I visited the regional civil-protection service. Its teams scout floods, wildfires and search areas from forest clearings and wet meadows. They want an electric fixed-wing reconnaissance aircraft, together with the ramp that launches it, and would take 50 sets a year.

**Flight**
- Take-off mass is 15 kg, and aircraft and ramp together weigh 25 kg.
- It flies 2.5 hours at 70 km/h on 36 V, which their chargers supply, with up to 1.8 kW of drive power.
- It survives gusts and pull-outs of 4 g.
- Commands and video must reach 25 km.

**Camera**
- They own stabilised camera balls of 127 mm and 1.15 kg, which take 12 V and 18 W. These need a free view ahead and down.
- Each ball mounts by a 24 mm spigot, a 3 mm dowel 17 mm behind its centre, and two M4 screws 136 mm apart across the aircraft.
- A 140 mm ball will follow and must pass the same opening.

**In the field**
- There is no runway. It starts from turf and comes down on grass, also in light rain.
- Two people carry it, and no packed piece may be longer than 1.25 m.
- The aircraft goes together without tools.
- The clearings allow a span of 4.3 m and a ramp 6 m long, including whatever is fitted to make it ready.
- Whoever releases the aircraft must stand outside its span. They insisted on this after an accident with another machine.

**Money**
- They can pay €18,000 a set without the camera ball. One-off tooling may cost €20,000 in all, because the service expects changes after the first season.

Processes and suppliers are ours to choose.

---

**What the brief means in newtons and watts**

1. **Cruise sets the battery.** I allow for 15.5 kg, or 152 N. With an assumed glide ratio of 14 and a drive efficiency of 0.7, 70 km/h takes 152 / 14 × 19.4 / 0.7 = 300 W. Electronics add 30 W, so I plan with 340 W. Fifty 21700 cells (900 Wh) with 15% left in reserve give 2.25 h, which is too little. Sixty, as 10S6P with 1,080 Wh, give 2.7 h.

2. **The wing sets the launch speed.** About 1.24 m² at 16 m/s needs a lift coefficient of 152 / (157 × 1.24) = 0.78, which leaves room below the stall.

**Keeping the camera's view, the propeller and the grass apart**

3. **Pusher propeller over a low boom.** A nose propeller would stand in the camera's view. Twin booms would add a second tube of 0.34 kg to an aircraft that is short of mass. The 508 mm propeller therefore turns behind the pod, and its tips pass 25 mm above the single boom.

4. **Belly landing on two skids.** Wheels add mass and catch in turf. With the aircraft level, the ball hangs 44 mm above the skids' lowest line and the propeller's tips pass 60 mm above it. The blades also fold back.

**A 3.9 m wing in 1.25 m bags**

5. **Four panels.** Two panels would each be 1.83 m long. I split each side 902 mm from the root. A 7075 joiner passes through the pod into both inner panels, and a smaller one crosses each outer break.

6. **Aluminium box spars carry the bending.** The inner spar is 15 × 25 × 1.5 mm 6061-T6. Where the root joiner ends, each g brings about 44 N × 0.65 m = 29 N m. The tube yields at 711 mm³ × 240 MPa = 170 N m, or 5.8 g.

7. **Sintered PA12 skins.** Carbon skins would be stiffer, but need about two dozen moulds, and €20,000 leaves some €800 for each. They would also need windows for the antennas. PA12 needs no moulds, lets radio through and can change after a season. The wing's skins are 0.9 mm with ribs and stringers against buckling, and are split to fit the sintering chamber.

**Reaching 16 m/s within 6 m**

8. **Rubber cords inside twin rails.** A hand throw is out of the question at 15 kg. Two cords pull 1,480 N when latched and about 360 N after 2.75 m, so they give about 2.5 kJ. With a 2 kg carriage that makes √(2 × 2,500 / 17.5) = 17 m/s. I count on 16 after losses.

9. **Why not a shorter stroke.** The launch starts at 1,480 / 17.5 = 85 m/s². It swings each 2.1 kg wing half aft: 2.1 × 85 × 0.7 m / 0.105 m = 1.2 kN at the spar's root screw, or 1.8 kN with half as much again for the sudden start. On the spar's 1.5 mm wall alone that would be 240 MPa in bearing, right at the yield. A 1.5 mm aluminium plate bonded under each wall halves it: 1,800 / (5 × 3) = 120 MPa. Half the stroke would double it again.

10. **A carriage that can't lift off.** Four rollers run on top of the rails and four keepers run below. The pull acts some 0.18 m under the centre of mass and rears the ramp up with about 260 N m, or 130 N a foot. Screw pegs hold the eight front feet, and two stakes are to take the recoil, 740 N each. Whether a 14 mm stake stands this in a wet meadow isn't shown: its bending and the soil's hold have to be worked out, then tried.

11. **Release from the side.** A sear props the carriage 9° past centre, and a pin locks it. Both lines run through ground eyes to toggles 2.45 and 2.60 m from the centre line. The wing tip is at 1.95 m.

12. **Stopping the carriage.** Without losses it brings 2 × 17² / 2 = 289 J, and the cords add about 65 J while the buffers crush. Twelve polyurethane rings take 480 J.

**What each drive must give**

| Axis | Needed | Available |
|---|---|---|
| Propeller | 2.6 N m at 6,000 rpm (1.63 kW) | 2.2 rated, 3.0 peak, so full throttle is for climbing only |
| Flaperon, 20° at 25 m/s | 383 Pa × 0.081 m² × 0.091 m × 0.3 = 0.85 N m | 1.5 rated |
| Aileron, same case | 0.2 N m | 0.65 × 26 / 17 = 1.0 |
| Rudder, same case | under 0.3 N m | 1.0 |
| Tailplane, 80 N acting 20 mm off its pivot | 1.6 N m | 1.5 × 35 / 14 = 3.75 |

The motor's own two ball bearings take the thrust, and a 3 mm aluminium firewall carries the motor. The flaperon shafts run in ball bearings in the wing roots. The tailplane's shaft runs in two plain bushes. Pan and tilt belong to the bought ball.

**Making 50 sets without moulds**

- Sintered PA12: skins, hatches, control surfaces, skids and battery case. Closed hollows get holes for the powder.
- Sawn tube: rails, legs, spars and boom, with drilled or milled holes.
- Milled aluminium: cradles, beams, knuckles, joiners and hub. Inside corners get a cutter's radius.
- Turned: caps, heads, sheaves, sleeves, pins and rollers.
- Laser-cut: phenolic ribs, plywood frames, foam gaskets, the inner spars' plates, and the sheet-metal deck and tray, of which the tray is also bent.
- Bought: motor, controller, servos, cells, radio, propeller blades, cords, buffers, winch, bearings and clamps.

**Leads across joints that come apart**

Aileron leads cross both wing joints through plugs that mate as the panels slide on. At the autopilot, left and right servo leads have differently keyed plugs, as a crossed pair would otherwise show only in the control check. Tail leads run inside the boom. Two hoses join the pitot probe to the autopilot and are long enough to lay the hatch aside. The motor has its own fuse and arming plug, so the controls stay powered without it.

**Assembly and service**

1. Bond the shells on the spars and then, from below, the plates at the root screws, with a gauge through both slots. Hinge the surfaces. Fit servos, shaft and rudder to the fin, and bond it on the boom.
2. Close the pod's centre. Fit the boom socket from behind, deck and frames through the open front, and the joiner box from the side, then the flaperon servos through the rear hatch.
3. Bond on front and nose. Fit skids, camera, motor and cowl, and the propeller last.
4. In the field, plug the rails and trestles together from the rear, with the carriage slid on before the third trestle, tie the lines, drive stakes and pegs, winch back, set and pin the sear, and remove the winch.
5. Plug the aircraft together and push it into the cradles. The arming plug goes in last.

Once the tailplane's halves and shaft are drawn out, its servo comes out below with its pan. The skids unscrew, and the battery lifts out by its handle.

**Check against the brief**

The model below still lacks the smaller pack and the sear's new lock; the lock holds up its release.

- Take-off mass 15 kg: missed, estimated at 15.5 kg. Fifty cells of 5.6 Ah must replace the sixty: 0.7 kg less, and still 50 × 5.6 × 3.6 × 0.85 / 340 = 2.5 h. Each must then give (53 + 4) / 5 = 11.4 A, and the balance shifts, as worked out below.
- Set 25 kg: missed, about 29 kg, or 14.5 kg for each of the two carriers. The aluminium ramp is the main excess. Even carbon rails would save only 1.7 kg, so I ask the service: is 28 kg, with the smaller pack, acceptable?
- 2.5 h at 70 km/h: 2.7 h calculated, but just 2.5 h with the smaller pack; to be tested. The climb isn't in that sum, and a minute at 1.8 kW costs 30 Wh, or 5 minutes of cruise. The assumed glide ratio must be measured before the pack is fixed.
- 36 V: met, by ten cells of 3.6 V in series. 1.8 kW: the motor's rating, and met at the shaft with 1.63 kW, but 53 A × 36 V draw 1.9 kW from the pack. Unless the service means shaft power, the controller must hold the pack's output to 1.8 kW, which is 1,800 / 36 = 50 A at 36 V and less on a fresh pack, and the climb be worked out with that. At 36 V a winding of 160 rpm/V would stay below 36 × 160 = 5,760 rpm, and reach 6,000 rpm only on a fresh pack of about 42 V. The motor therefore has 160 × 42 / 36 = 187 rpm/V. It then needs 6,000 / 187 = 32.1 V, which leaves 3.9 V for losses, and the controller holds it to 6,000 rpm on a fresh pack; to be tested.
- 4 g: met by spars and joiners, the weakest yielding at 5.8 g. Skins and bonds are to be tested.
- 25 km: the radio is rated for 30 km; to be tested as installed.
- Camera: mount and view met for the 127 mm ball. The plate has the 24 mm bore, the dowel's hole 17 mm behind it and the screws 136 mm apart; looking ahead, the windows lie some 20 mm under the nose's skin. Supply met: 3 A at 12 V, where ball and radio take 28 / 12 = 2.3 A. A 140 mm ball passes the 150 mm opening with 5 mm all round, but hides the two M4 screws, 68 mm from its centre. With the pod on its back, they must be put in its ears first, and turned with a 3 mm ball-end key that leans through that gap; still to be tried.
- Packed length 1.25 m: met. The longest pieces are the pod with its propeller folded back, at 1.13 m, and the boom with its fin, at 1.12 m.
- Span 4.3 m: met, 3.90 m.
- Ramp 6 m: met, 5.2 m, or 5.5 m with the winch on.
- Aircraft without tools: met by thumb screws. The ramp's pegs need a 12 mm key.
- Release outside the span: met, by 0.5 m.
- Grass and rain: to be tested. The hatches are sealed, but cooling air enters round the ball and can carry drops to the bare circuit boards, which must be coated first.
- €18,000 a set and €20,000 of tooling: not costed. Mould-free skins, stock tube and laser-cut sheet serve both, but quotes for 50 sets must settle it before release.

Weak spots, all still open:

- Only the safety pin and the crew's procedure prevent a release without the aircraft. The cords' 2.5 kJ would then overwhelm the buffers. The sear needs a sprung lock that opens only for the aircraft in its cradles or for a carriage held back by the winch, so that the sear can still be set and the cords eased off.
- At launch the root screws press on the spars' walls and plates with 120 MPa, half the yield, as long as the plates' bonds hold. Each bond carries 900 N on some 135 mm², or 7 MPa; to be tested over many launches.
- Full tail load bends the boom's end by about 2°, which takes as much from the tailplane's 20° of travel. Whether the rest suffices for a 4 g pull-out must be calculated; if not, the boom needs a thicker wall.
- Tailplane flutter is estimated at 49 m/s, or 39 m/s with worn linkage; to be tested.
- Balance is estimated at 32% of the mean chord, where I want 30%. The smaller pack moves it back by 0.7 × 210 / 14.8 = 10 mm, to about 35%. That pack, 3.8 kg with its case, must therefore sit 65 mm further forward, where 75 mm are free: 3.8 × 65 / 14.8 = 17 mm, which brings back the 30%. There its screw would stand 6 mm ahead of the hatch's opening, and its rear end would leave the bar that holds it down. Both fastenings, and its way out through the hatch, must be worked out first.

design.py (build123d, millimetres) builds the pieces and their assembly, and ends with product, the parts list, where each made piece names the folder of its shop programs. Its other words: bodies: what moves as one, the first standing still; joins: how the copies of a body hold; joints: a tree, each at 0 in the pose drawn; stops: copies that meet at the end of a range; loops: pins that close a linkage; couples: gears, screws, belts and cables; followers: pushed along until they touch; springs: their two ends; cables: drawn only; order: each copy with the way it comes from, and how far; show: about six seconds of the product at work; beside: lies by the product; digs: goes into the ground; carries: the load of its use; yearly: how many are made in a year; spec: the ratings, loads, sizes and flows of such a product; drives: what moves each axis; tools: tool points with their payload; balances: it walks, flies, swims or balances. Part 1 of 5:

FILE: design.py
"""Electric fixed-wing reconnaissance UAV of 15 kg, latched on its twin-rail launch ramp."""
import math
from functools import cache

from build123d import *


def sin(a):
    return math.sin(math.radians(a))


def cos(a):
    return math.cos(math.radians(a))


def tan(a):
    return math.tan(math.radians(a))


def polar(r, a):
    return r * cos(a), r * sin(a)


SIDES = (1, -1)  # right, left
GLUE, SLIP = 0.1, 0.2  # play for a bond line and for a sliding fit
PRINTED, PRESS = 0.3, 0.02  # a sintered hole is so much wider than its pin, and the hole of a pressed pin so much narrower
TUBE_CORNER = 0.5  # the inside radius of extruded box tube
FITTED = 0.03  # a reamed hole is so much wider than a pin that must not rattle in it

# ---------------------------------------------------------------- ramp: x to the right, y up the rails, z square to them
RAMP_ANGLE, GAUGE = 7, 190
RAIL_D, RAIL_WALL, RAIL_L = 30, 1.8, 990
RAIL_BORE = RAIL_D - 2 * RAIL_WALL
SLEEVE_D, SLEEVE_BORE, SLEEVE_LAP, RAIL_SCREW_AT = 26, 23, 35, 18
RAIL_SCREW, RAIL_DOG = 8, (6, 5.5)  # an M8 thumb screw, whose dog point of this diameter and length pins rail and sleeve in shear
RAIL_LUG, RAIL_HOLE = (12, 28, 12.5), RAIL_DOG[0] + 0.1  # the screw's lug: width, length, height
CAP_L, RAIL_STOP = 43, (6, 40, 150)  # the carriage's back stop: thickness, diameter, and the angle that it spans

# Trestles
KNUCKLE_T, NECK_W, KNUCKLE_TOP, KNUCKLE_R = 26, 10, -39, 4.5
TRESTLES = [40 + k * (RAIL_L + KNUCKLE_T) for k in range(6)]
TIE_D, TIE_WALL, TIE_Z = 16, 1.5, -50
TIE_FACE, TIE_END = -20, -4  # mouth and floor of the tie's socket, from the rail's axis
TIE_PIN, TIE_PIN_AT = 4, -12  # a cross pin clocks each knuckle on its tie, and takes the torque of sear and winch
TIE_L, KNUCKLE_BORE = GAUGE + 2 * TIE_END - 1, SLEEVE_D + SLIP
LEG_D, LEG_WALL, LEG_SPLAY, LEG_SOCKET = 20, 1.3, 20, 24
LEG_TOP = (10, -52)  # outward and up from the rail's axis
STUB_LEG_L, UPPER_LEGS, LOWER_LEGS = 69, (160, 160, 160, 240, 240), (135, 270, 405, 460, 595)  # lengths, from the rear trestle forward
LOWER_LEG_D, LOWER_LEG_WALL, CLAMP_AT, LOCK_GRIP, FOOT_WALL = 17, 1, 65, 10, 3
LEG_SLIT = (2, 80)  # width, length
RAMP_HEIGHT = LEG_D / 2 + FOOT_WALL - TRESTLES[0] * sin(RAMP_ANGLE) - (LEG_TOP[1] - STUB_LEG_L * cos(LEG_SPLAY)) * cos(RAMP_ANGLE)

STAKE_D, STAKE_L, STAKE_X = 14, 400, 66  # two stakes, hooked over the rear tie, take the recoil
# The launch rears the ramp up with 260 N m, or 130 N a foot. From the third trestle on, a screw peg through a collar holds each foot down
SCREW_PEG, PEG_HEAD, PEG_AT, COLLAR_T, PEGGED = (12, 200), (20, 3, 12, 9), 30, 6, 2  # the head: flange and its height, flats and their height

# Winch
# Its bracket plugs on the ramp's rear end: the arm's fork takes the rear tie, and the yoke both rail caps. The crank then turns behind the rails.
# The winch draws the carriage back to its stops by the rear cradle's eyes. Once the sear is set and pinned, it is laid aside with its bracket.
WINCH_ARM, WINCH_ARM_SPAN, FORK_W = (25, 2), (-265, 12), TIE_D + 0.4  # square tube and wall; its ends, from the tie
YOKE_T, YOKE_Y, YOKE_RING, YOKE_BORE, YOKE_SADDLE = 5, -52, 42, RAIL_D + 0.6, 32  # places from the tie; the strap passes over the saddle
WINCH_Y, WINCH_BASE, WINCH_SCREW, WINCH_SCREW_PITCH = -215, (70, 100, 8), 6, 64
DRUM_Z, PINION_Z, WINCH_CRANK, WINCH_AT = 57, 117, 120, (120, 3620)  # over its base; the crank's radius; its place on the ground

# Heads, launch lines and cords
# The two cords pull 1480 N, which is 9 g, and give the aircraft 16 m/s.
# Each line runs back beside its rail and level with it, so that the two rails brace each other through the ties, and neither bows.
# It is tied to an eye of the front cradle with a metre of tail, by which its cord is let go slack for transport, and hauled taut again (240 N).
HEAD_D, HEAD_L, HEAD_FLATS, HEAD_FLANGE, HEAD_SLOT, HEAD_BORE, HEAD_HOLE = 40, 36, 22, 8, 8.6, 21, 16
HEAD_Y = TRESTLES[-1] + KNUCKLE_T / 2
# A dowel in each head's flange clocks it on the front knuckle, and with it the rails, whose lugs must pass the gaps in the carriage's shoes.
HEAD_PIN, HEAD_PIN_L, HEAD_PIN_AT, HEAD_PIN_HOLE = 3, 14, 17, 3.5  # its place under the rail's axis; its hole in the knuckle's neck
SHEAVE_D, SHEAVE_W, SHEAVE_PITCH, SHEAVE_GROOVE = 35, 8, 32, 4
SHEAVE_AT = (26, 10)  # forward and inward from the head's shoulder
SHEAVE_PIN, SHEAVE_BEARING = 8, (12, 8)  # needle bearing HK0808: outside and width
SHEAVE_BORE = SHEAVE_BEARING[0] - PRESS
LINE_D = 3  # braided polyethylene, 9 kN
CORD_D, CORD_END_D, CORD_END_L, CORD_END_Y = 10, 22.4, 30, 5030  # a 19 mm rubber cord, stretched to 3.6 times its length inside each rail
# Each end of the cord is a bulb round a 14 mm steel bead. The terminal is swaged down behind it to a neck that the bead can't pass
CORD_BULB, CORD_NECK = (19, 16), (12, 9)  # diameter and length of the bulb, and of the taper to the neck
CORD_STUD, CORD_HOLE, TERMINAL, TERMINAL_STUDS = 6, 6.4, (22, 36, 8), (16, 38)  # M6 terminals: diameter, length, floor; rear and front stud
BUFFERS, BUFFER_T, BUFFER_D, BUFFER_BORE, ANVIL_T = 6, 50, 46, 31, 5
BUFFER_SEAT = (22, 35, 5)  # length, hub and flange of the collar that backs a stack against the last lug
BUFFER_Y = TRESTLES[-1] - KNUCKLE_T / 2 - RAIL_SCREW_AT - RAIL_LUG[1] / 2 - BUFFER_SEAT[0]
ANVIL_Y = BUFFER_Y - BUFFERS * BUFFER_T - ANVIL_T

# Carriage
CRADLE_T, CRADLE_FOOT, REAR_CRADLE_Y, FRONT_CRADLE_Y = 20, -24, 1707, 1980
CRADLE_FACE = FRONT_CRADLE_Y + CRADLE_T
SHOE_BORE, SHOE_GAP, SLOT_DEPTH, SLOT_H, CRADLE_R = 32, 18, 12, 10.5, 4.5
# The tail flies through both seats, 27 mm from their sides and 24 mm above their bridges, and the propeller's tips pass 13 mm above their ears.
BRIDGE = (50, -36, -26)  # half width, bottom, top
# Each seat, from its bridge up to the outer corner of its ear. The front one steps out, so that the rear launch pin passes it.
SEAT = [(36, BRIDGE[2], 14), (46, 0), (58, 13, 10)]
REAR_SEAT = [*SEAT, (60, 45, 2), (122, 56, 10)]
FRONT_SEAT = [*SEAT, (59, 27), (76, 27, CRADLE_R), (76, 47, 2), (130, 62, 10)]
EYE_AT, EYE_THREAD, EYE = (52, -10), 6, (17, 6, 28, 16)  # the eye bolts' place, thread, collar and its height, ring outside and inside
# Two ball plungers click into the ends of the rear launch pin, and hold the aircraft with 170 N against the propeller's 75 N
DETENT, DETENT_L, DETENT_BALL, DETENT_GAP, DETENT_STROKE, DIMPLE = 8, 16, 4.5, 0.4, 1.3, 2
BEAM_W, BEAM_H, BEAM_Z, BEAM_L = 20, 25, 18, FRONT_CRADLE_Y - REAR_CRADLE_Y - CRADLE_T
BEAM_POCKET = (216, 13, 22.5)  # length, width, depth
BEAM_SCREWS, BEAM_SCREW_Z, BEAM_SCREW_SEAT, BEAM_HOLE = 11, 27, 5.5, 15  # pitch, height, counterbore, tapped depth
ROLLER_WAIST, ROLLER_W, ROLLER_PIN, ROLLER_PITCH = 20, 12, 6, 184
ROLLER_BEARING = (10, 9)  # needle bearing HK0609: outside and width
ROLLER_Z = (RAIL_D + ROLLER_WAIST) / 2
# The launch lifts the carriage's front with 1000 N. Four keeper rollers take this, each so far round its rail from below
KEEPER_ANGLE, KEEPER_OUT, KEEPER_SEAT, KEEPER_Y = 55, ROLLER_Z + 0.2, ROLLER_W / 2 + 0.2, 8.5
# Each turns in a window of the cradle, on a pin that is held on both sides of it; the windows' lower jaws also hook the rail
KEEPER_WINDOW, KEEPER_JAW, KEEPER_PIN_L, KEEPER_HOLE = 41, 5, 26, 28  # the window's reach from the rail's axis; the depth of the pin's hole
STROKE, LATCH_PLAY = ANVIL_Y - CRADLE_FACE, 2  # the carriage rolls so far behind the sear, which can then be set

# Release
# The sear props the striker with two ball bearings, 9 degrees past centre, so that the cords hold it on its stop with 8 N m; play and flexure of
# its mount take 2 of these degrees. To trip it, the operator pulls 120 N and so pushes the carriage back by 0.5 mm
STRIKER, STRIKER_BEVEL, STRIKER_SCREWS = (70, 10, 8), (8, 11), 52  # length, height, thickness; height and angle of the bevel; pitch
STRIKER_Z = BRIDGE[1] + STRIKER[1] / 2
SEAR_AT, SEAR_T, SEAR_SWING, CHEEK_GAP, PAST_CENTRE = (2052, -45), 6, 34, 3.5, 9
SEAR_KEY, KEYWAY = (5, 25), (3, 2.3)  # the DIN 6885 key that clocks both cheeks on their tie, and its depth in tie and cheek
STOP_AT, LOCK_AT, SEAR_EYE = (24, -104), (42, -134), (50, -125)  # from the pivot: radius and angle of stop pin and safety pin; the lanyard's eye
# In the last degrees of the swing a spring plunger drops into the safety pin's slot. It holds the sear under the carriage's bridges until the
# carriage has been winched back over it, and its knob is pulled
CATCH_SWING, CATCH_THREAD, CATCH_PIN, CATCH_STROKE, CATCH_L = 5, 8, 5, 4.5, 12
SEAR_STOP, SEAR_LOCK, SEAR_CATCH = polar(*STOP_AT), polar(*LOCK_AT), polar(LOCK_AT[0], LOCK_AT[1] + SEAR_SWING)
SEAR_PIN, SEAR_BEARING = 6, (8, 22, 7)  # a 608 bearing: bore, outside, width
AXLE_GRIP = 0.009  # of the m6 pin in that bore
SEAR_R = ((SEAR_AT[0] - CRADLE_FACE - STRIKER[2]) * cos(STRIKER_BEVEL[1]) + (BRIDGE[1] + STRIKER_BEVEL[0] - SEAR_AT[1]) * sin(STRIKER_BEVEL[1])
          - SEAR_BEARING[1] / 2) / cos(PAST_CENTRE) - 0.02
SEAR_NOSE = polar(SEAR_R, 180 - STRIKER_BEVEL[1] - PAST_CENTRE)
# The lanyard drops to an eye peg under the ramp, and runs along the ground to another one outside the wing's span. The safety pin has its own
# line and eye there. The operator pulls both from behind these eyes, so that neither line can rise into the aircraft's way
GUIDE_AT, FAIRLEADS_AT, TOGGLES_AT = (0, 2900), ((2400, 2300), (2400, 2040)), ((2600, 500), (2450, 500))  # on the ground
PEG_EYE, TOGGLE = (30, 8, 36, 22), (20, 90)  # collar and its height, ring outside and inside; a toggle's diameter and length

# ---------------------------------------------------------------- pod: y forward from the wing's trailing edge, z up from the boom
AIRCRAFT_AT = (0, 1556, 14)  # on the ramp
POD_WALL, POD_FLANGE = 1.5, 5.5
COWL_SEAM, POD_SEAM, NOSE_SEAM, WEB_T, SPIGOT_L = 82, 398, 690, 3, 10
# y, half width, belly, widest line, roof, fullness below and above it, how far the keel is pinched
POD_ROWS = [(12, 29, 26, 291, 320, 24, 2, 0.84),
            (40, 35, -2, 288, 321, 24, 2, 0.62),
            (70, 45, -18, 280, 321, 14, 2, 0.47),
            (140, 69, -18, 255, 321, 3.6, 2, 0.22),
            (220, 88, -18, 225, 319, 1.6, 2.1, 0.08),
            (300, 99, -18, 208, 316, 1.15, 2.2, 0.02),
            (400, 104, -18, 196, 309, 1.1, 2.4, 0),
            (500, 105, -13, 186, 297, 1.2, 2.4, 0),
            (600, 102, -3, 176, 282, 1.5, 2.4, 0),
            (672, 98, 16, 170, 268, 1.9, 2.4, 0),  # from here forward
            (740, 91, 58, 166, 250, 2.3, 2.3, 0),
            (800, 76, 96, 164, 228, 2.3, 2.2, 0),
            (845, 53, 124, 164, 205, 2.1, 2.1, 0),
            (868, 30, 142, 164, 187, 2, 2, 0),
            (878, 9, 157, 164, 171, 2, 2, 0)]
COWL_SCREWS, COWL_SCREW_Y, COWL_SEAT = (123, 173), 58, 14  # their heights, their station, and their seats from the centre line
TONGUE_HALF, COWL_MOUTH = 11, 54  # the cooling air leaves the mouth round the motor's bell, and through it
MAST_Y, MAST_FOOT, PITOT_Z, PITOT_D = 292, 9, 364, 5
PITOT_STEM, NIPPLE, NIPPLE_PITCH = (6, 58), (2, 7), 3.6  # diameter and length of the probe's stem, and of its two nipples

# Hatches, skids and launch pins
REAR_HATCH, FRONT_HATCH = (104, 384, 42, 22), (406, 682, 52, 23)  # from, to, half width, depth of the seat under the roof
HATCH_LEDGE, HATCH_END, HATCH_R, HATCH_SEAT = 7, 16, 15, 14
HATCH_SCOOP, HATCH_HEAD = (52, 24), (15, 6)  # a scoop's width, and its reach inward from the screw; that screw's knurled head
GASKET_T, GASKET_SQUEEZED, HATCH_STOP = 3, 2, 8  # closed-cell foam; each lid stands on two stops of this diameter
SKID_SPAN, SKID_T, SKID_RISE, SKID_SCREWS = (86, 670), 4, 14, ((205, 370), (420, 630))  # screws of the rear and the front skid
LAUNCH_PIN_D, LAUNCH_PIN_L = 10, 140
# The rear pin takes the launch's thrust; the front one stands 1 mm clear of its slot's floor, and holds the nose down.
LAUNCH_PINS = [(y + CRADLE_T - SLOT_DEPTH + LAUNCH_PIN_D / 2 - AIRCRAFT_AT[1], z) for y, z in ((REAR_CRADLE_Y, 23), (FRONT_CRADLE_Y + 1, 3))]

# Frames, deck and electrics; sizes are across, along and high, and hole patterns across and along
FRAME_T, BOOM_FRAME_Y, SPAR_FRAME_TOP = 4, 172, 16
DECK_Z, DECK_T, DECK_OUTLINE = 196, 1.5, [(30, 86), (48, 140), (56, 165), (56, 384)]
DECK_SLOT = (45, 217, 13, 70)  # for the leads: x, y, width, length
BOARD_T, STANDOFF_L, DAMPER_L = 1.6, 8, 10
LEAD_HOLE, LEAD_PITCH = 3.75, 12  # the leads of battery and motor are soldered into the power board in pairs
POWER_BOARD, POWER_BOARD_Y, POWER_HOLES = (72, 104), 202, (62, 94)
PILOT_BOARD, PILOT_BOARD_Y, PILOT_HOLES = (72, 84), 338, (62, 74)
POWER_PLUGS = {"battery": (19.5, 38), "motor": (19.5, -38), "feed": (-12, 44)}  # on the board
ARMING_AT = (96, 455, 140)  # the arming socket's face, on the right side ahead of the wing
PILOT_PLUGS = {"feed": (-12, -36), "right wing": (30, -24), "left wing": (-30, -24), "right flaperon": (30, -12), "left flaperon": (-30, -12),
               "tail": (-30, 2), "throttle": (30, 0), "radio": (-30, 20), "gimbal": (-16, 36), "receiver": (0, 34), "pitot": (0, -20)}
ESC, ESC_Y, ESC_HOLES = (34, 70, 18), 141, 30  # both screws lie under the rear hatch
RADIO, RADIO_Y, RADIO_HOLES = (56, 76, 18), 218, (44, 60)

# Battery
CELL_D, CELL_L, CELL_PITCH = 21.4, 70, 21.7  # 21700 cells
CELL_ROWS, CELL_BOARD = (10, 6), (-90, 70)  # cells along and up; ends of the protection board
BATTERY, BATTERY_Y, BATTERY_WALL, BATTERY_LID, BATTERY_TAB = (78, 222, 146), 375, 1.5, 2, 15
BATTERY_HANDLE, BATTERY_ROD = (112, 16, 30, 6), 160  # the handle's length, width, height and thickness; the M4 rod that holds the pack
TRAY_SPAN, TRAY_Z, TRAY_T, TRAY_SIDE, TRAY_HALF = (370, 622), 40, 1.2, 12, 41.5
# Round its nut the tray is bonded flat on a shelf, which leads the battery's inertia into both walls. Behind that it only lies on the ribs,
# and can shift with heat
TRAY_SHELF, TRAY_SHELF_HOLE = (46, 2), 10  # length and thickness; the way for the nut

# Camera ball
GIMBAL_Y, BALL_Z, BALL_D, BALL_W, GIMBAL_OPENING = 768, 86, 127, 83, 150  # the opening also takes a ball of 140
SHELF_Z, SHELF_T, GIMBAL_PLATE_T, GIMBAL_DAMPERS, GIMBAL_DAMPER_D = 200, 2.5, 6, 80, 15
GIMBAL_NECK, GIMBAL_BASE = 24, (96, 24)  # the gimbal's spigot; diameter and height of its base
GIMBAL_EARS, GIMBAL_EAR, GIMBAL_KEY = 68, (11, 4), (3, -17)  # its two screws, outside the ball; an ear's width and thickness; its dowel
GIMBAL_Z = SHELF_Z - DAMPER_L - GIMBAL_PLATE_T

# Motor, propeller and boom
PROP_Y, PROP_Z, PROP_D, PROP_PITCH, PROP_ANGLE = -16, 292, 508, 300, 42
MOTOR_D, MOTOR_L, MOTOR_PCD, MOTOR_SHAFT, FIREWALL_T = 50, 65, 30, 8, 3  # four M4 on a 30 circle
FIREWALL_SCREWS = [(s * x, z) for s in SIDES for x, z in ((30, 5), (27, -20))]  # M4, in brass inserts
MOTOR_VENT, MOTOR_VENT_R, MOTOR_WINDOW = 8, 15.5, 40  # ways for air between the motor's screws, and through the pod's web
SHIELD_T = 2  # a heat shield parts the firewall from that web
HUB = (64, 18, 14)  # length, width, height
HUB_SLOT, HUB_FLOOR, BLADE_AT, BLADE_ROOT, BLADE_HOLE, DRIVE_PIN_AT = 8.5, 2.5, 24, 8, 4.1, 8
BOOM_D, BOOM_WALL, BOOM_SPAN = 25, 2, (-668, 172)
SOCKET_D, SOCKET_L, BOOM_LOCK_Y, BOOM_LEAD_HOLE = 32, 100, 100, 12
# The plain shank of a shoulder screw fits reamed holes in the left walls of socket and boom, and its shoulder clamps their right walls together.
BOOM_PIN, BOOM_THREAD, BOOM_SEAT = (6, 32), (4, 7), 21  # diameter and length of shank and thread; the floor of the head's recess

# ---------------------------------------------------------------- wing panel: x along the span from its root, y forward from the spar
SPAR_Y, SPAR_Z, INCIDENCE = 270, 254, 3  # in the pod
ROOT_X, DIHEDRAL, TIP_DIHEDRAL = 118, 1.25, 2
INNER_L, OUTER_L = 902, 930
WING_LE, ROOT_TE, BREAK_TE, TIP_Y = 115, -270, -228, 28
ROOT_THICK, BREAK_THICK, CAMBER, TE_THICK = 0.11, 0.105, 0.03, 1.2  # the first three as shares of the chord
SKIN, RIB_T, ROOT_RIB_T = 0.9, 1, 2
INNER_RIBS, OUTER_RIBS = (100, 200, 400, 500, 700, 800), (130, 230, 430, 525, 740)
INNER_SEAMS, OUTER_SEAMS, TAIL_SEAM, SEAM_T = (300, 600), (335, 620), 340, 2.4
PEG = (4, 6)  # diameter and length of the pegs that locate a tip or a flaperon's shell
# Stringers keep the skin from buckling. Each row: upper or lower skin, y, and where it ends
STRINGER_H = 8
INNER_STRINGERS = [(1, y, INNER_L - 3) for y in (85, 52, 20, -12, -44, -72, -96, -122)] + [(-1, y, INNER_L - 3) for y in (-36, -80, -122)]
OUTER_STRINGERS = [(1, y, OUTER_SEAMS[0]) for y in (58, 22, -20)] + [(1, y, OUTER_RIBS[1]) for y in (-72, -118)]

# Spars and the joints between the panels
# Stock box tubes of 6061-T6. The inner spar yields at 170 N m, which is 5.8 g where the joiner ends
SPAR_W, SPAR_WALL, BOX_H, INNER_SPAR_H, OUTER_SPAR_H = 15, 1.5, 30, 25, 20
BOX_L, INNER_SPAR_L, OUTER_SPAR_L, OUTER_SPAR_Z, SPAR_START = 232, 893, 660, 2, 3
JOINER_T, JOINER_ARM, TIP_JOINER_ARM = SPAR_W - 2 * SPAR_WALL - 2 * SLIP, 200, 130
JOINER_CHAMFER = 0.6  # clears the tubes' inside corners
JOINER_DROP = JOINER_ARM * sin(DIHEDRAL) / 2
WING_SCREWS = (JOINER_ARM / 2, INNER_L - TIP_JOINER_ARM / 2)  # thumb screws from below hold the inner spar on both joiners
WING_SCREW, WING_SCREW_HOLE, WING_SCREW_HEAD = 5, 13, 12  # thread, depth of its hole, diameter of its head
WING_FLOAT = 2  # each stands in a slot, and so starts in a panel that came out so much longer or shorter
ROOT_FLOAT = 0.4  # the spar's slot at the root is short, as its end holds the panel on when the launch swings the wing aft
SPAR_PLATE_T = 1.5  # a plate bonded under that slot halves the screw's pressure on the spar's wall
JOINER_LOCK, JOINER_LOCK_X, JOINER_LOCK_L = 4, ROOT_X - 10, 12  # a thumb screw on top of each wing root takes up the joiner's play
JOINER_INSERT_Z = BOX_H / 2 + 6.2
DOWEL_D, DOWEL_L, DOWEL_OUT, DOWEL_Y = 8, 40, 16, -105
PLUG, PLUG_Y = (18, 8, 12), -55  # width, height and depth of the wing's plug

# Control surfaces
HINGE_Y, HINGE_Z, HINGE_GAP, END_GAP = -158, -2, 0.6, 1
HINGE_WIRE, LUG_W, LUG_R = 2, 6, 3.2
LUG_PLAY, DRIFT = 0.4, 0.004  # the first lug locates a surface; the others float, by this share of their distance from it
FLAP_WIRE, AILERON_WIRE, RUDDER_WIRE = (12, 886), (-12, 443), (-75, 336)  # start and length along the hinge
FLAP_START, FLAP_END, FLAP_LUGS = 11, INNER_L - 3, (60, 330, 570, 870)
FLAP_PEGS, FUNNEL, WIRE_POINT = (-28, -50), (8, 5), 0.6  # mouth and length of the wire's funnels
FLAP_LOCK_X, FLAP_LOCK_Z = 890, -7.5  # the insert of the wire's set screw
FLAP_POSE = {1: -5, -1: 8}  # degrees down, by side
SHOE_L, SHOE_WALL, SHOE_PLAY = 44, 1.5, 0.1  # the jaws are springy
SHOE_RELIEF = 5  # behind the hub the pocket is so much deeper, as the flaperon's root swings inboard with the wing at launch
SHOE_SHAFT, SHOE_FLAT, SHOE_FLAT_L = 10, 4, 10  # the shaft runs in a 6800 bearing
SPLINE, SPLINE_FIT, SERVO_SHAFT = (25, 5.9, 5.3), 0.02, 5  # the servos' standard 25-tooth spline: teeth, tip and root diameter
BEARING_SEAT, BEARING_SEAT_L = 19.05, 6.5  # reamed, with room for the bond line
AILERON_ENDS, AILERON_LUGS, AILERON_HORN = ((170, -146), (590, -104)), (25, 215, 397), 125
SERVO, FLAP_SERVO = (30, 10, 26, 8), (36, 15, 33, 9)  # length, thickness, height, axis from the end
SERVO_LUG, SERVO_AT, FLAP_SERVO_X = 7, (60, -1.5), -76  # places from the hinge
ARM_R, HORN_R, HORN_T, CLEVIS_L, ROD_L = 17, 26, 2, 18, 40
# The tailplane has the flaperons' servo, whose 120 degrees it uses through a short arm and a long crank, with fitted pins.
# That holds it with 100 N m/rad, and puts its flutter at 49 m/s; with a third of this stiffness lost to play, at 39 m/s.
TAIL_ARM_R, CRANK_R, SERVO_FACE, TAIL_SERVO_FACE = 14, 35, -2.5, -3.5
TAIL_SERVO_AT, CLEVIS_HOLE, TAIL_CLEVIS_HOLE = (SERVO_AT[0], TAIL_ARM_R - CRANK_R), 2.1, 2 + FITTED
COVER, COVER_SCREWS = (-40, 14, 40, 96), ((-35, 68), (9, 86))  # the servo cover's edges in x and y, from the horn
COVER_SEAT = SERVO_AT[1] - SERVO[1] / 2

# ---------------------------------------------------------------- tail
PIVOT_Y, PIVOT_Z = -738, 82  # just ahead of the quarter of the mean chord; at full travel the trailing edge clears the rails
TAIL_ROOT, TAIL_TIP, TAIL_LE, TAIL_TE, TAIL_TIP_Y, TAIL_THICK = 18, 514, 86, -210, -68, 0.08  # from the pivot
TAIL_NOTCH = (-55, 53)  # clears the rudder: where it begins, and its width at the rear
TAIL_RIBS, TAIL_PEGS, TAIL_EDGE = (90, 160, 250), (-46, 18), 14  # the last: how much of the trailing edge is solid
TAIL_SCREW_X, TAIL_SCREW_L, TAIL_SCREW_SEAT = 30, 8, 10  # a thumb screw on top of each half
TAIL_GROOVE = (7.6, 3.2)  # root and width of the shaft's groove, on whose floor that screw bears
TAIL_SHAFT, TAIL_SHAFT_L, TAIL_PIN, TAIL_PIN_L, TAIL_PIN_R = 10, 330, 4, 100, 42
CRANK_X, CRANK_HUB, CRANK_L, BUSH_X, BUSH_L, BUSH_FLANGE = 8.5, 14, 19, 16.8, 7, 17
# z, leading edge, trailing edge, thickness of the fin
FIN_ROWS = [(-8, -630, -932, 26), (65, -630, -946, 31), (135, -638, -946, 29), (210, -653, -944, 26), (275, -675, -941, 22),
            (325, -706, -937, 18), (360, -748, -932, 14), (381, -792, -925, 10), (391, -830, -912, 6.5), (395, -858, -892, 3)]
FIN_RIBS, FIN_PEGS = (112, 205, 262), (-822, -730)
# y, half width, bottom and top of the tail cone
CONE_ROWS = [(-568, 15, -15, 15), (-605, 19.5, -16, 27), (-650, 27, -16, 44), (-700, 32, -14, 52), (-770, 32, -13, 52), (-820, 20, -12, 42),
             (-880, 4, -11, 8)]
PAN_SPAN, PAN_Z, PAN_SCREWS = (-798, -680), 4, [(s * 14, y) for y in (-791, -687) for s in SIDES]
# Three bulkheads tie the fin's walls, and with them the tailplane's bushes, to the cone and the boom's sleeve. Each row: y, lower and upper edge.
# The leads pass under and over the middle one
FIN_BULKHEADS = [(BOOM_SPAN[0], -30, FIN_RIBS[0]), (-712, 28, 96), (-800, -30, FIN_RIBS[0])]
BULKHEAD_HOLES, BOOM_SADDLE = (10, 12, 20), 12  # diameter, x and z; the width on which the sleeve stands on the cone's floor
RUDDER_Y, RUDDER_SPAN = -849, (68, 320)
RUDDER_LUGS, RUDDER_HORN = (25, 227), 102  # from its foot

# ---------------------------------------------------------------- frames
RAMP = Pos(0, 0, RAMP_HEIGHT) * Rot(RAMP_ANGLE, 0, 0)
AIR = RAMP * Pos(*AIRCRAFT_AT)
WING = Pos(0, SPAR_Y, SPAR_Z) * Rot(INCIDENCE, 0, 0)
PANEL = {s: WING * Pos(s * ROOT_X, 0, 0) * Rot(0, -s * DIHEDRAL, 0) for s in SIDES}
OUTER = {s: PANEL[s] * Pos(s * INNER_L, 0, 0) for s in SIDES}
BOX = WING * Pos(0, 0, JOINER_DROP)
TAIL = Pos(0, PIVOT_Y, PIVOT_Z)
FLAP_HINGE = Pos(0, HINGE_Y, HINGE_Z)
UPRIGHT = Rot(0, -90, 0)  # stands a wing-like body up as a fin
RUDDER_HINGE = Pos(0, RUDDER_Y, RUDDER_SPAN[0]) * UPRIGHT
ALONG_X, ALONG_Y = Rot(0, 90, 0), Rot(-90, 0, 0)  # turn a piece's z that way
SIDE_ON, FACE_ON, FACE_AFT = Location(Plane.YZ), Rot(0, 0, 180) * Rot(90, 0, 0), Rot(90, 0, 0)  # stand a flat piece up
FLIP, HAND, FACING = {1: Location(), -1: Rot(0, 180, 0)}, {1: Location(), -1: Rot(0, 0, 180)}, {1: FACE_AFT, -1: FACE_ON}  # by side
AILERON_LIE = {s: Rot(0, 0, s * 40) for s in SIDES}  # across the sintering chamber


# ---------------------------------------------------------------- outer forms

def steps(a, b, count):
    return [a + (b - a) * k / count for k in range(count + 1)]


def row_at(rows, x):
    """The row at x, on smooth curves that pass through the given rows and never overshoot them."""
    rates = [[(v - u) / (b[0] - a[0]) for u, v in zip(a, b)] for a, b in zip(rows, rows[1:])]
    slopes = [rates[0], *([2 * p * q / (p + q) if p * q > 0 else 0 for p, q in zip(a, b)] for a, b in zip(rates, rates[1:])), rates[-1]]
    way = 1 if rows[1][0] > rows[0][0] else -1
    k = sum(way * r[0] <= way * x for r in rows[1:-1])
    h = rows[k + 1][0] - rows[k][0]
    t = (x - rows[k][0]) / h
    return [(1 + 2 * t) * (1 - t) ** 2 * a + t * (1 - t) ** 2 * h * p + t * t * (3 - 2 * t) * b + t * t * (t - 1) * h * q
            for a, b, p, q in zip(rows[k], rows[k + 1], slopes[k], slopes[k + 1])][1:]


def pod_point(y, t):
    """The pod's right side at y: t runs from the belly (0) over the widest line (90) to the roof (180)."""
    half, belly, mid, roof, below, above, pinch = row_at(POD_ROWS, y)
    f = abs(cos(t))
    z = mid + (belly - mid if t < 90 else roof - mid) * f
    drop = min(max((mid - z) / 130, 0), 1)
    x = half * math.sqrt(max(1 - f ** (below if t < 90 else above), 0)) * (1 - pinch * drop * drop * (3 - 2 * drop))
    return Vector(x * (1 if 0 <= t <= 180 else -1), y, z)


def pod_points(y, inset=0.0, lean=0):
    """The right half of the pod's section at y, inset inside its skin; with lean, in a plane that leans back about the spar's height."""
    points = []
    for t in (0, 7, 15, 25, 37, 50, 62, 72, 81, 90, 105, 122, 141, 161, 180):
        at = y - (pod_point(y, t).Z - SPAR_Z) * tan(lean)
        along = (pod_point(at, t + 0.5) - pod_point(at, t - 0.5)).normalized()
        out = Vector(along.Z, 0, -along.X)
        points.append(pod_point(at, t) - out * inset * math.hypot(1, (pod_point(at + 0.5, t) - pod_point(at - 0.5, t)).dot(out)))
    return points


def ring(right):
    """The closed curve through a half section and its mirror image."""
    marks = [0, 7, 14, 22, 32, 43, 53, 62, 70, 78, 88, 99, 110, 121, 132]
    points = right + [Vector(-p.X, p.Y, p.Z) for p in right[-2:0:-1]]
    return Wire([Edge.make_spline(points, periodic=True, parameters=marks + [2 * marks[-1] - m for m in marks[-2::-1]])])


@cache
def hull(y0, y1, inset=0.0):
    """The pod between two stations; the sections close up toward the nose and the keel."""
    if y1 > POD_ROWS[-3][0]:
        stations = [y0 + (y1 - y0) * sin(a) / sin(80) for a in steps(0, 80, 12)]
    else:
        stations = [y0 + (y1 - y0) * f ** (1.5 if y0 < COWL_SEAM else 1) for f in steps(0, 1, max(round((y1 - y0) / 24), 2))]
    return Solid.make_loft([ring(pod_points(y, inset)) for y in stations])


def roof(y):
    return row_at(POD_ROWS, y)[3]


def belly(y):
    return row_at(POD_ROWS, y)[1]


def half_thickness(u):
    """NACA four-digit thickness at u of the chord, for a thickness of 1."""
    return 5 * (0.2969 * math.sqrt(u) - 0.126 * u - 0.3516 * u ** 2 + 0.2843 * u ** 3 - 0.1036 * u ** 4)


def camber_line(u):
    return (0.8 * u - u * u) / 0.16 if u < 0.4 else (0.2 + 0.8 * u - u * u) / 0.36


def foil_at(foil, y):
    """Height of the mean line and half thickness at y. A foil is (leading edge, trailing edge, thickness, camber, chord height)."""
    le, te, thick, camber, z = foil
    u = min(max((le - y) / (le - te), 0), 1)
    return z + camber * camber_line(u), thick * half_thickness(u) + u * TE_THICK / 2


def foil_points(foil, inset=0.0, back=None, grow=None):
    """(y, z) from the upper trailing edge round the nose to the lower one; with inset, the inside of the skin as far as back."""
    le, te = foil[:2]

    def point(a):
        y = le - (le - (te if back is None else back)) * (sin(a) ** 2 if grow else 1 - cos(a))
        mid, half = foil_at(foil, y)
        return Vector(y, mid + math.copysign(half + (grow((le - y) / (le - te), a > 0) if grow else 0), a))

    points = []
    for a in steps(90, -90, 28 if grow else 22):
        along = (point(max(a - 0.2, -90)) - point(min(a + 0.2, 90))).normalized()
        p = point(a) + Vector(along.Y, -along.X) * inset
        points.append((point(a).X if abs(a) == 90 and not grow else p.X, p.Y))
    return points


def foil_wire(x, points):
    curve = Edge.make_spline([Vector(x, y, z) for y, z in points], parameters=list(range(len(points))))
    return Wire([curve, Edge.make_line(curve @ 1, curve @ 0)])


def inner_foil(x):
    """The inner panel tapers behind a straight leading edge; its mean line meets the hinge."""
    te, ratio = (a + (b - a) * x / INNER_L for a, b in ((ROOT_TE, BREAK_TE), (ROOT_THICK, BREAK_THICK)))
    chord = WING_LE - te
    return WING_LE, te, ratio * chord, CAMBER * chord, HINGE_Z - CAMBER * chord * camber_line((WING_LE - HINGE_Y) / chord)


def outer_foil(x):
    """The outer panel closes in an ellipse, and rises by the tip dihedral."""
    f = max(x, 0) / (OUTER_L + 2)
    le, te = TIP_Y + (WING_LE - TIP_Y) * math.sqrt(1 - f ** 3), TIP_Y + (BREAK_TE - TIP_Y) * math.sqrt(1 - f ** 1.6)
    chord, root = le - te, inner_foil(INNER_L)
    return le, te, BREAK_THICK * chord, CAMBER * chord, root[4] + root[3] - CAMBER * chord + x * tan(TIP_DIHEDRAL)


def tail_foil(x):
    f = math.sqrt(1 - (x / (TAIL_TIP + 2)) ** 2)
    le, te = TAIL_TIP_Y + (TAIL_LE - TAIL_TIP_Y) * f, TAIL_TIP_Y + (TAIL_TE - TAIL_TIP_Y) * f ** 0.85
    return le, te, TAIL_THICK * (le - te), 0, 0


def fin_foil(z):
    return *row_at(FIN_ROWS, z), 0, 0


def toward_tip(x0, x1, tip, count=12):
    """Stations from x0 to x1 that close up toward a round tip."""
    return [tip * sin(a) for a in steps(math.degrees(math.asin(x0 / tip)), math.degrees(math.asin(x1 / tip)), count)]


def lofted(foil, stations, inset=0.0, back=lambda x: None):
    """A wing-like body along x; with inset, the room inside it, which ends at back(x)."""
    return Solid.make_loft([foil_wire(x, foil_points(foil(x), inset, back(x))) for x in stations])


@cache
def shoulder(inset=0.0):
    """The right wing root, in the panel's frame: its section swells into the pod's side and, at the rear, up to the motor."""
    wires = []
    for x, swell, hump, ahead in ((0, 0, 0, 0), (-14, 1.5, 6, 1), (-30, 5, 16, 2), (-48, 8, 28, 4), (-66, 10, 41, 6), (-84, 10, 53, 8),
                                  (-104, 10, 60, 9)):
        le, te, *rest = inner_foil(0)
        grow = lambda u, upper: swell * 2 * max(half_thickness(u), 0) + upper * hump * u ** 1.5 * math.sqrt(max(1 - u ** 24, 0))
        points = foil_points((le, te + ahead, *rest), inset, te + 30 if inset else None, grow)
        wires.append(foil_wire(min(x, -ROOT_RIB_T) if inset else x, points))
    return Solid.make_loft(wires[:-1] if inset else wires)


def cone_outline(y, inset=0.0):
    half, low, high = row_at(CONE_ROWS, y)
    half, rise = half - inset, (high - low) / 2 - inset
    points = [Vector(half * math.copysign(abs(sin(a)) ** 0.8, sin(a)), y, (low + high) / 2 + rise * math.copysign(abs(cos(a)) ** 0.8, cos(a)))
              for a in range(0, 360, 30)]
    return Wire([Edge.make_spline(points, periodic=True, parameters=list(range(13)))])


def tail_cone(y0, y1, inset=0.0):
    return Solid.make_loft([cone_outline(y, inset) for y in steps(y0, y1, 10)])


# ---------------------------------------------------------------- features that many pieces share

def block(x0, x1, y0, y1, z0, z1):
    return Solid.make_box(x1 - x0, y1 - y0, z1 - z0, Plane((x0, y0, z0)))


def rod(d, start, end):
    way = Vector(end) - Vector(start)
    return Solid.make_cylinder(d / 2, way.length, Plane(start, z_dir=way))


def drilled(d, at, along, depth):
    """A blind hole with the point of its drill."""
    way = Vector(along).normalized()
    end = Vector(at) + way * depth
    return rod(d, at, end).fuse(Solid.make_cone(d / 2, 0, d / 2 / tan(59), Plane(end, z_dir=way)))


def cut(*tools):
    add(list(tools), mode=Mode.SUBTRACT)


def outline(points):
    """A face from corners (x, y), or (x, y, radius) where they are rounded."""
    face = Face(Wire.make_polygon([p[:2] for p in points]))
    for x, y, r in (p for p in points if len(p) == 3):
        face = face.fillet_2d(r, [min(face.vertices(), key=lambda v: math.dist((v.X, v.Y), (x, y)))])
    return face if face.normal_at().Z > 0 else -face


def both_sides(right):
    return right + [(-p[0], *p[1:]) for p in right[::-1] if p[0]]


def rounded(x0, x1, y0, y1, r):
    return outline([(x0, y0, r), (x1, y0, r), (x1, y1, r), (x0, y1, r)])


def prism(face, z0, z1):
    return Solid.extrude(Pos(0, 0, z0) * face, (0, 0, z1 - z0))


def section(profile):
    """The half section (radius, z) of a turned piece, ready to revolve about z."""
    return Plane.XZ * outline(profile)


def corners(across, along):
    return [(s * across / 2, t * along / 2) for t in SIDES for s in SIDES]


def holes(d, places):
    with Locations(*places):
        Circle(d / 2, mode=Mode.SUBTRACT)


def turned(profile):
    with BuildPart() as part:
        revolve(section(profile), Axis.Z)
    return part.part


def tube(d, wall, length):
    with BuildPart() as part:
        with BuildSketch():
            Circle(d / 2)
            if wall:
                Circle(d / 2 - wall, mode=Mode.SUBTRACT)
        extrude(amount=length)
    return part.part


def handed(shape, side, lie=Location()):
    """The right piece, or its mirror image for the left side."""
    with BuildPart() as part:
        add(lie * (shape if side > 0 else shape.mirror(Plane.YZ)))
    return part.part


def parted(shape, keep, pegs=(), peg_holes=()):
    """The share of a shell that lies inside keep, with the pegs or holes that locate its neighbour."""
    with BuildPart() as part:
        add(shape)
        add(keep, mode=Mode.INTERSECT)
        if pegs:
            add(list(pegs))
        if peg_holes:
            cut(*peg_holes)
    return part.part


def stretch(seams, k):
    """The k-th stretch of span between the seams."""
    ends = (-1, *seams, 1000)
    return block(ends[k], ends[k + 1], -400, 400, -100, 100)


# ---------------------------------------------------------------- standard parts

@cache
def screw(d, length, head_d, head_h, dome=0.1, point=0.12):
    """A headed screw with a hexagon socket; its shank points to -z."""
    with BuildPart() as part:
        revolve(section([(0, -length), (d / 2 - min(point, 0.4) * d, -length), (d / 2, point * d - length), (d / 2, 0), (head_d / 2, 0),
                         (head_d / 2, head_h * (1 - dome)), (head_d / 2 - head_h * dome, head_h), (0, head_h)]), Axis.Z)
        with BuildSketch(Plane.XY.offset(head_h)):
            RegularPolygon(0.33 * d, 6)
        extrude(amount=-head_h / 2, mode=Mode.SUBTRACT)
    return part.part


def cap_screw(d, length):
    return screw(d, length, {3: 5.5, 4: 7, 5: 8.5, 6: 10}[d], d)


def button_screw(d, length):
    return screw(d, length, 1.9 * d, 0.55 * d, 0.8)


def set_screw(d, length):
    with BuildPart() as part:
        revolve(section([(0, -length), (0.38 * d, -length), (d / 2, 0.12 * d - length), (d / 2, 0), (0, 0)]), Axis.Z)
        with BuildSketch():
            RegularPolygon(d / 4, 6, major_radius=False)
        extrude(amount=-0.7 * d, mode=Mode.SUBTRACT)
    return part.part


def tapping_screw(d, length):
    return screw(d, length, 1.9 * d, 0.83 * d, 0.4, 0.8)


@cache
def thumb_screw(d, length, head_d, head_h):
    with BuildPart() as part:
        revolve(section([(0, -length), (d / 2 - 0.3, -length), (d / 2, 0.3 - length), (d / 2, 0), (head_d / 2, 0), (head_d / 2, head_h - 0.4),
                         (head_d / 2 - 0.4, head_h), (0, head_h)]), Axis.Z)
        with BuildSketch():
            with PolarLocations(head_d / 2 + 0.3, 8, 22.5):
                Circle(0.9)
        extrude(amount=head_h, mode=Mode.SUBTRACT)
    return part.part


@cache
def dog_screw(d, length, head_d, head_h, dog):
    """A thumb screw whose end is stepped down."""
    (r, tip), t = (dog[0] / 2, dog[1] - length), d / 2
    with BuildPart() as part:
        add(thumb_screw(d, length, head_d, head_h))
        revolve(section([(r - 0.3, -length), (t, -length), (t, tip), (r, tip), (r, 0.3 - length)]), Axis.Z, mode=Mode.SUBTRACT)
    return part.part


@cache
def dowel(d, length, c=None):
    c = c or d / 10
    return turned([(0, 0), (d / 2 - c, 0), (d / 2, c), (d / 2, length - c), (d / 2 - c, length), (0, length)])


@cache
def nut(d, flats, height, collar):
    with BuildPart() as part:
        with BuildSketch():
            RegularPolygon(flats / 2, 6, major_radius=False)
        extrude(amount=height)
        if collar > height:
            add(rod(0.94 * flats, (0, 0, height), (0, 0, collar)))
        cut(rod(d, (0, 0, 0), (0, 0, collar)))
    return part.part


@cache
def bush(bore, d, z0, z1):
    return turned([(bore / 2, z0), (d / 2, z0), (d / 2, z1), (bore / 2, z1)])


@cache
def clinch_nut(d, shank, body, height):
    return turned([(d / 2, -0.9), (shank / 2, -0.9), (shank / 2, 0), (body / 2, 0), (body / 2, height), (d / 2, height)])


# ---------------------------------------------------------------- ramp

def make_rail():
    with BuildPart() as part:
        add(tube(RAIL_D, RAIL_WALL, RAIL_L))
        cut(rod(RAIL_HOLE, (0, 0, RAIL_L - RAIL_SCREW_AT), (0, RAIL_D, RAIL_L - RAIL_SCREW_AT)))
    return part.part


LUG_FOOT = RAIL_D / 2 + RAIL_LUG[2]


def rail_lug_outline():
    with BuildSketch() as sketch:
        add(rounded(-RAIL_LUG[0] / 2, RAIL_LUG[0] / 2, 0, LUG_FOOT, 1))
        Circle(RAIL_D / 2 + GLUE, mode=Mode.SUBTRACT)
    return sketch.face()


def make_rail_lug():
    """A saddle under a rail's end, with the thread of the screw whose dog point pins the sleeve."""
    with BuildPart() as part:
        extrude(rail_lug_outline(), RAIL_LUG[1] / 2, both=True)
        cut(rod(RAIL_SCREW, (0, 0, 0), (0, LUG_FOOT, 0)))
    return part.part


def make_rail_stop():
    """A saddle on top of a rail, behind the rear cradle."""
    thick, d, span = RAIL_STOP
    with BuildPart() as part:
        with BuildSketch():
            Circle(d / 2)
            add(outline([(0, 0), *both_sides([(d * sin(span / 2), d * cos(span / 2)), (d, d)])]), mode=Mode.INTERSECT)
            Circle(RAIL_D / 2 + GLUE, mode=Mode.SUBTRACT)
        extrude(amount=thick)
    return part.part


def sleeve_profile():
    length, r, b = KNUCKLE_T + 2 * SLEEVE_LAP, SLEEVE_D / 2, SLEEVE_BORE / 2
    return [(b + 0.6, 0), (r - 0.8, 0), (r, 0.8), (r, length - 0.8), (r - 0.8, length), (b + 0.6, length), (b, length - 0.6), (b, 0.6)]


def make_sleeve():
    with BuildPart() as part:
        revolve(section(sleeve_profile()), Axis.Z)
        cut(rod(RAIL_HOLE, (0, 0, SLEEVE_LAP - RAIL_SCREW_AT), (0, SLEEVE_D, SLEEVE_LAP - RAIL_SCREW_AT)))
    return part.part

def rail_cap_profile():
    r, b, floor = RAIL_D / 2, RAIL_BORE / 2, CAP_L - SLEEVE_LAP - 1
    return [(CORD_HOLE / 2, 0), (r - 1, 0), (r, 1), (r, CAP_L), (b + 0.5, CAP_L), (b, CAP_L - 0.5), (b, floor), (CORD_HOLE / 2, floor)]


def make_rail_cap():
    with BuildPart() as part:
        revolve(section(rail_cap_profile()), Axis.Z)
        cut(rod(RAIL_HOLE, (0, 0, CAP_L - RAIL_SCREW_AT), (0, RAIL_D, CAP_L - RAIL_SCREW_AT)))
    return part.part


def head_profile():
    spigot, r, b = KNUCKLE_T + SLEEVE_LAP, SLEEVE_D / 2, HEAD_BORE / 2
    return [(b, -spigot), (r - 0.8, -spigot), (r, 0.8 - spigot), (r, 0), (HEAD_D / 2, 0), (HEAD_D / 2, HEAD_L - 1), (HEAD_D / 2 - 1, HEAD_L),
            (0, HEAD_L), (0, 0), (b, -b / tan(59))]


def make_head():
    """Ends a rail and carries the sheave. Its -y points inward; the rail's screw and the dowel each find a hole on either side."""
    with BuildPart() as part:
        revolve(section(head_profile()), Axis.Z)
        cut(*(Pos(s * (HEAD_FLATS / 2 + 10), 0, 0) * block(-10, 10, -30, 30, HEAD_FLANGE, HEAD_L) for s in SIDES))
        cut(block(-HEAD_SLOT / 2, HEAD_SLOT / 2, -30, 30, HEAD_FLANGE - 1, HEAD_L))
        cut(rod(HEAD_HOLE, (0, 0, -10), (0, 0, HEAD_FLANGE)))
        cut(rod(SHEAVE_PIN - PRESS, (-20, -SHEAVE_AT[1], SHEAVE_AT[0]), (20, -SHEAVE_AT[1], SHEAVE_AT[0])))
        cut(rod(RAIL_HOLE, (-SLEEVE_D, 0, -KNUCKLE_T - RAIL_SCREW_AT), (SLEEVE_D, 0, -KNUCKLE_T - RAIL_SCREW_AT)))
        cut(*(rod(HEAD_PIN - PRESS, (s * HEAD_PIN_AT, 0, 0), (s * HEAD_PIN_AT, 0, HEAD_FLANGE)) for s in SIDES))
    return part.part


def make_sheave():
    with BuildPart() as part:
        with BuildSketch(Plane.XZ):
            add(outline([(SHEAVE_BORE / 2, 0), (SHEAVE_D / 2, 0), (SHEAVE_D / 2, SHEAVE_W), (SHEAVE_BORE / 2, SHEAVE_W)]))
            with Locations(((SHEAVE_PITCH - LINE_D) / 2 + 6, SHEAVE_W / 2)):
                SlotOverall(12, SHEAVE_GROOVE, mode=Mode.SUBTRACT)
        revolve(axis=Axis.Z)
    return part.part


def cord_end_profile():
    r = CORD_END_D / 2
    return [(CORD_HOLE / 2, 0), (r - 3, 0), (r, 5), (r, CORD_END_L - 5), (r - 3, CORD_END_L), (CORD_HOLE / 2, CORD_END_L)]


def make_cord_end():
    return turned(cord_end_profile())


CAP_FLOOR = TRESTLES[0] - KNUCKLE_T / 2 - SLEEVE_LAP - 1
CORD_SPAN = (CAP_FLOOR + TERMINAL[2], CORD_END_Y - TERMINAL[2])
RING_NUT = (12, 10, 16, 8)  # collar and its height, ring outside and inside
BULB = [(0, 0), (CORD_BULB[0] / 2, 0), (CORD_BULB[0] / 2, CORD_BULB[1]), (CORD_NECK[0] / 2, CORD_BULB[1] + CORD_NECK[1])]


def make_launch_cord():
    end, length = [*BULB, (CORD_D / 2, BULB[-1][1] + CORD_D)], CORD_SPAN[1] - CORD_SPAN[0]
    return turned(end + [(r, length - z) for r, z in end[::-1]])


@cache
def cord_terminal(stud):
    """Swaged over the cord's bulb. The cord is drawn through the rail with its terminals on; their studs then pass the cap and the slider."""
    (d, length, floor), t, neck = TERMINAL, CORD_STUD / 2, CORD_NECK[0] / 2
    return turned([(0, -stud), (t - 0.6, -stud), (t, 0.6 - stud), (t, 0), (d / 2 - 1, 0), (d / 2, 1), (d / 2, floor + CORD_BULB[1] + 1),
                   (neck + 2, length), (neck + 1, length), *((r, floor + z) for r, z in BULB[::-1])])


def eye(collar, high, outside, inside):
    """A collar, and on it a ring that lies in the y-z plane."""
    with BuildPart() as part:
        add(tube(collar, 0, high))
        with Locations(Pos(0, 0, high + inside / 2 + 0.5) * ALONG_X):
            Torus((outside + inside) / 4, (outside - inside) / 4)
    return part.part


def make_ring_nut():
    with BuildPart() as part:
        add(eye(*RING_NUT))
        cut(rod(CORD_STUD, (0, 0, 0), (0, 0, RING_NUT[1] - 1)))
    return part.part


def make_eye_bolt():
    with BuildPart() as part:
        add([eye(*EYE), turned([(0, -13), (EYE_THREAD / 2 - 0.6, -13), (EYE_THREAD / 2, -12.4), (EYE_THREAD / 2, 0), (0, 0)])])
    return part.part


def make_stake():
    """Its hook lies over the rear tie, whose axis is x. The 320 mm of it that are in the ground are left out"""
    bend = (TIE_D + STAKE_D) / 2 + 0.02
    with BuildPart() as part:
        with BuildSketch(Plane.XY), Locations((0, -bend)):
            Circle(STAKE_D / 2)
        revolve(axis=Axis.X, revolution_arc=-180)
        add([rod(STAKE_D, (0, -bend, 0), (0, -bend, -REAR_TIE.Z)), rod(STAKE_D, (0, bend, 0), (0, bend, -20))])
    return part.part


FOOT_L = 20  # how far a foot reaches up its tube
PEG_RISE = FOOT_L + COLLAR_T + 20  # from a peg's flange to the ground


def make_peg_collar():
    """Bonded on a lower leg, just above its foot."""
    r, ear = LOWER_LEG_D / 2 + 4.5, PEG_HEAD[0] / 2 + 0.5
    with BuildPart() as part:
        with BuildSketch():
            Circle(r)
            with Locations((PEG_AT / 2, 0)):
                SlotCenterToCenter(PEG_AT, 2 * ear)
            holes(LOWER_LEG_D + 3 * GLUE, [(0, 0)])
            holes(SCREW_PEG[0] + 0.5, [(PEG_AT, 0)])
        extrude(amount=COLLAR_T)
    return part.part


def make_screw_peg():
    """Its flange lies on a collar at z = 0. The threaded 150 mm that are in the ground are left out"""
    (flange, thick, flats, high), r = PEG_HEAD, SCREW_PEG[0] / 2
    with BuildPart() as part:
        revolve(section([(0, -PEG_RISE), (r, -PEG_RISE), (r, 0), (flange / 2, 0), (flange / 2, thick), (0, thick)]), Axis.Z)
        with BuildSketch(Plane.XY.offset(thick)):
            RegularPolygon(flats / 2, 6, major_radius=False)
        extrude(amount=high)
    return part.part


def make_eye_peg():
    """Its collar lies on the ground. The threaded shank under it is left out"""
    return eye(*PEG_EYE)


def make_toggle():
    return dowel(*TOGGLE)


def box_tube(width, height, wall, length):
    """Extruded tube along x, with its corners' radii."""
    with BuildPart() as part:
        with BuildSketch(Plane.YZ):
            RectangleRounded(width, height, wall + TUBE_CORNER)
            RectangleRounded(width - 2 * wall, height - 2 * wall, TUBE_CORNER, mode=Mode.SUBTRACT)
        extrude(amount=length)
    return part.part


WINCH_HOLES, WINCH_SCREW_HOLES = [WINCH_Y + s * WINCH_SCREW_PITCH / 2 for s in SIDES], (WINCH_SCREW + 0.6, WINCH_SCREW + 5)


def make_winch_arm():
    """Its x runs forward, with the rear tie at the origin. The winch's screws go in through the wide holes in its underside."""
    (side, wall), (rear, front) = WINCH_ARM, WINCH_ARM_SPAN
    with BuildPart() as part:
        add(Pos(rear, 0, 0) * box_tube(side, side, wall, front - rear))
        with BuildSketch(Plane.XZ), Locations((front / 2, 0)):
            SlotCenterToCenter(front, FORK_W)
        extrude(amount=side, both=True, mode=Mode.SUBTRACT)
        cut(*(rod(d, (x, 0, 0), (x, 0, s * side)) for x in WINCH_HOLES for d, s in zip(WINCH_SCREW_HOLES, SIDES)))
    return part.part


def make_winch_yoke():
    """Welded across the arm; its two rings slide over the rail caps."""
    half, rail = WINCH_ARM[0] / 2, Vector(GAUGE / 2, -TIE_Z)
    rings = [(s * rail.X, rail.Y) for s in SIDES]
    with BuildPart() as part:
        with BuildSketch():
            add(outline(both_sides([(2 * half, -half, 4), (rail.X, rail.Y - 14), (rail.X - 10, rail.Y + 2), (40, YOKE_SADDLE, 12)])))
            with Locations(*rings):
                Circle(YOKE_RING / 2)
            holes(YOKE_BORE, rings)
            Rectangle(2 * (half + GLUE), 2 * (half + GLUE), mode=Mode.SUBTRACT)
        extrude(amount=YOKE_T)
    return part.part


def make_winch():
    """A frame on its base, the drum with its strap and gear, and the crank with its grip folded"""
    width, length, base = WINCH_BASE
    side = outline(both_sides([(length / 2, base), (length / 2 - 10, DRUM_Z + 15, 20), (12, PINION_Z + 12, 8)]))
    with BuildPart() as part:
        extrude(rounded(-width / 2, width / 2, -length / 2, length / 2, 3), base)
        for s in SIDES:
            extrude(Plane.YZ.offset(s * (width / 2 - 5)) * side, 2, both=True)
        add([rod(64, (-20, 0, DRUM_Z), (29, 0, DRUM_Z)), rod(96, (-25, 0, DRUM_Z), (-20, 0, DRUM_Z)), rod(14, (-29, 0, DRUM_Z), (0, 0, DRUM_Z)),
             rod(14, (-29, 0, PINION_Z), (46, 0, PINION_Z)), rod(26, (-25, 0, PINION_Z), (-20, 0, PINION_Z))])
        extrude(Plane.YZ.offset(42) * rounded(-10, WINCH_CRANK + 12, PINION_Z - 9, PINION_Z + 9, 8), 5)
        add(rod(22, (42, WINCH_CRANK, PINION_Z), (-40, WINCH_CRANK, PINION_Z)))
        cut(*(rod(WINCH_SCREW, (0, y - WINCH_Y, 0), (0, y - WINCH_Y, base)) for y in WINCH_HOLES))
    return part.part


LEG_WAY = Vector(sin(LEG_SPLAY), -cos(LEG_SPLAY), 0)
LEG_MOUTH = Vector(LEG_TOP) + LEG_WAY * LEG_SOCKET


def knuckle_outline():
    """The ring round the rail's sleeve, a neck that the carriage's shoes pass, and the boss for tie and leg."""
    across = Vector(cos(LEG_SPLAY), sin(LEG_SPLAY), 0) * (LEG_D / 2 + 3)
    outer, inner, low = LEG_MOUTH + across, LEG_MOUTH - across, TIE_Z - TIE_D / 2 - 3
    with BuildSketch() as sketch:
        add(outline([(TIE_FACE, KNUCKLE_TOP, 2), (outer.X - (KNUCKLE_TOP - outer.Y) * tan(LEG_SPLAY), KNUCKLE_TOP, 4), (outer.X, outer.Y, 1),
                     (inner.X, inner.Y, 1), (inner.X - (low - inner.Y) * tan(LEG_SPLAY), low, KNUCKLE_R), (TIE_FACE, low, 2)]))
        Rectangle(NECK_W, -KNUCKLE_TOP + 1, align=(Align.CENTER, Align.MAX))
        Circle(RAIL_D / 2)
        fillet([v for v in sketch.vertices() if abs(abs(v.X) - NECK_W / 2) < 0.01], KNUCKLE_R)
    return sketch.face()


def make_knuckle():
    with BuildPart() as part:
        extrude(knuckle_outline(), KNUCKLE_T / 2, both=True)
        Cylinder(KNUCKLE_BORE / 2, KNUCKLE_T, mode=Mode.SUBTRACT)
        cut(rod(TIE_PIN - PRESS, (TIE_PIN_AT, TIE_Z, -KNUCKLE_T), (TIE_PIN_AT, TIE_Z, KNUCKLE_T)))
        cut(rod(HEAD_PIN_HOLE, (0, -HEAD_PIN_AT, -KNUCKLE_T), (0, -HEAD_PIN_AT, KNUCKLE_T)))
        cut(drilled(TIE_D + GLUE, (TIE_FACE, TIE_Z, 0), (1, 0, 0), TIE_END - TIE_FACE))
        cut(drilled(LEG_D + GLUE, LEG_MOUTH, -LEG_WAY, LEG_SOCKET))
    return part.part


TIE_HOLES = [TIE_L / 2 + s * (GAUGE / 2 + TIE_PIN_AT) for s in SIDES]


def tie_bar(wall):
    """Its y points up the ramp, and its x down."""
    with BuildPart() as part:
        add(tube(TIE_D, wall, TIE_L))
        cut(*(rod(TIE_PIN + FITTED, (0, -TIE_D, z), (0, TIE_D, z)) for z in TIE_HOLES))
    return part.part
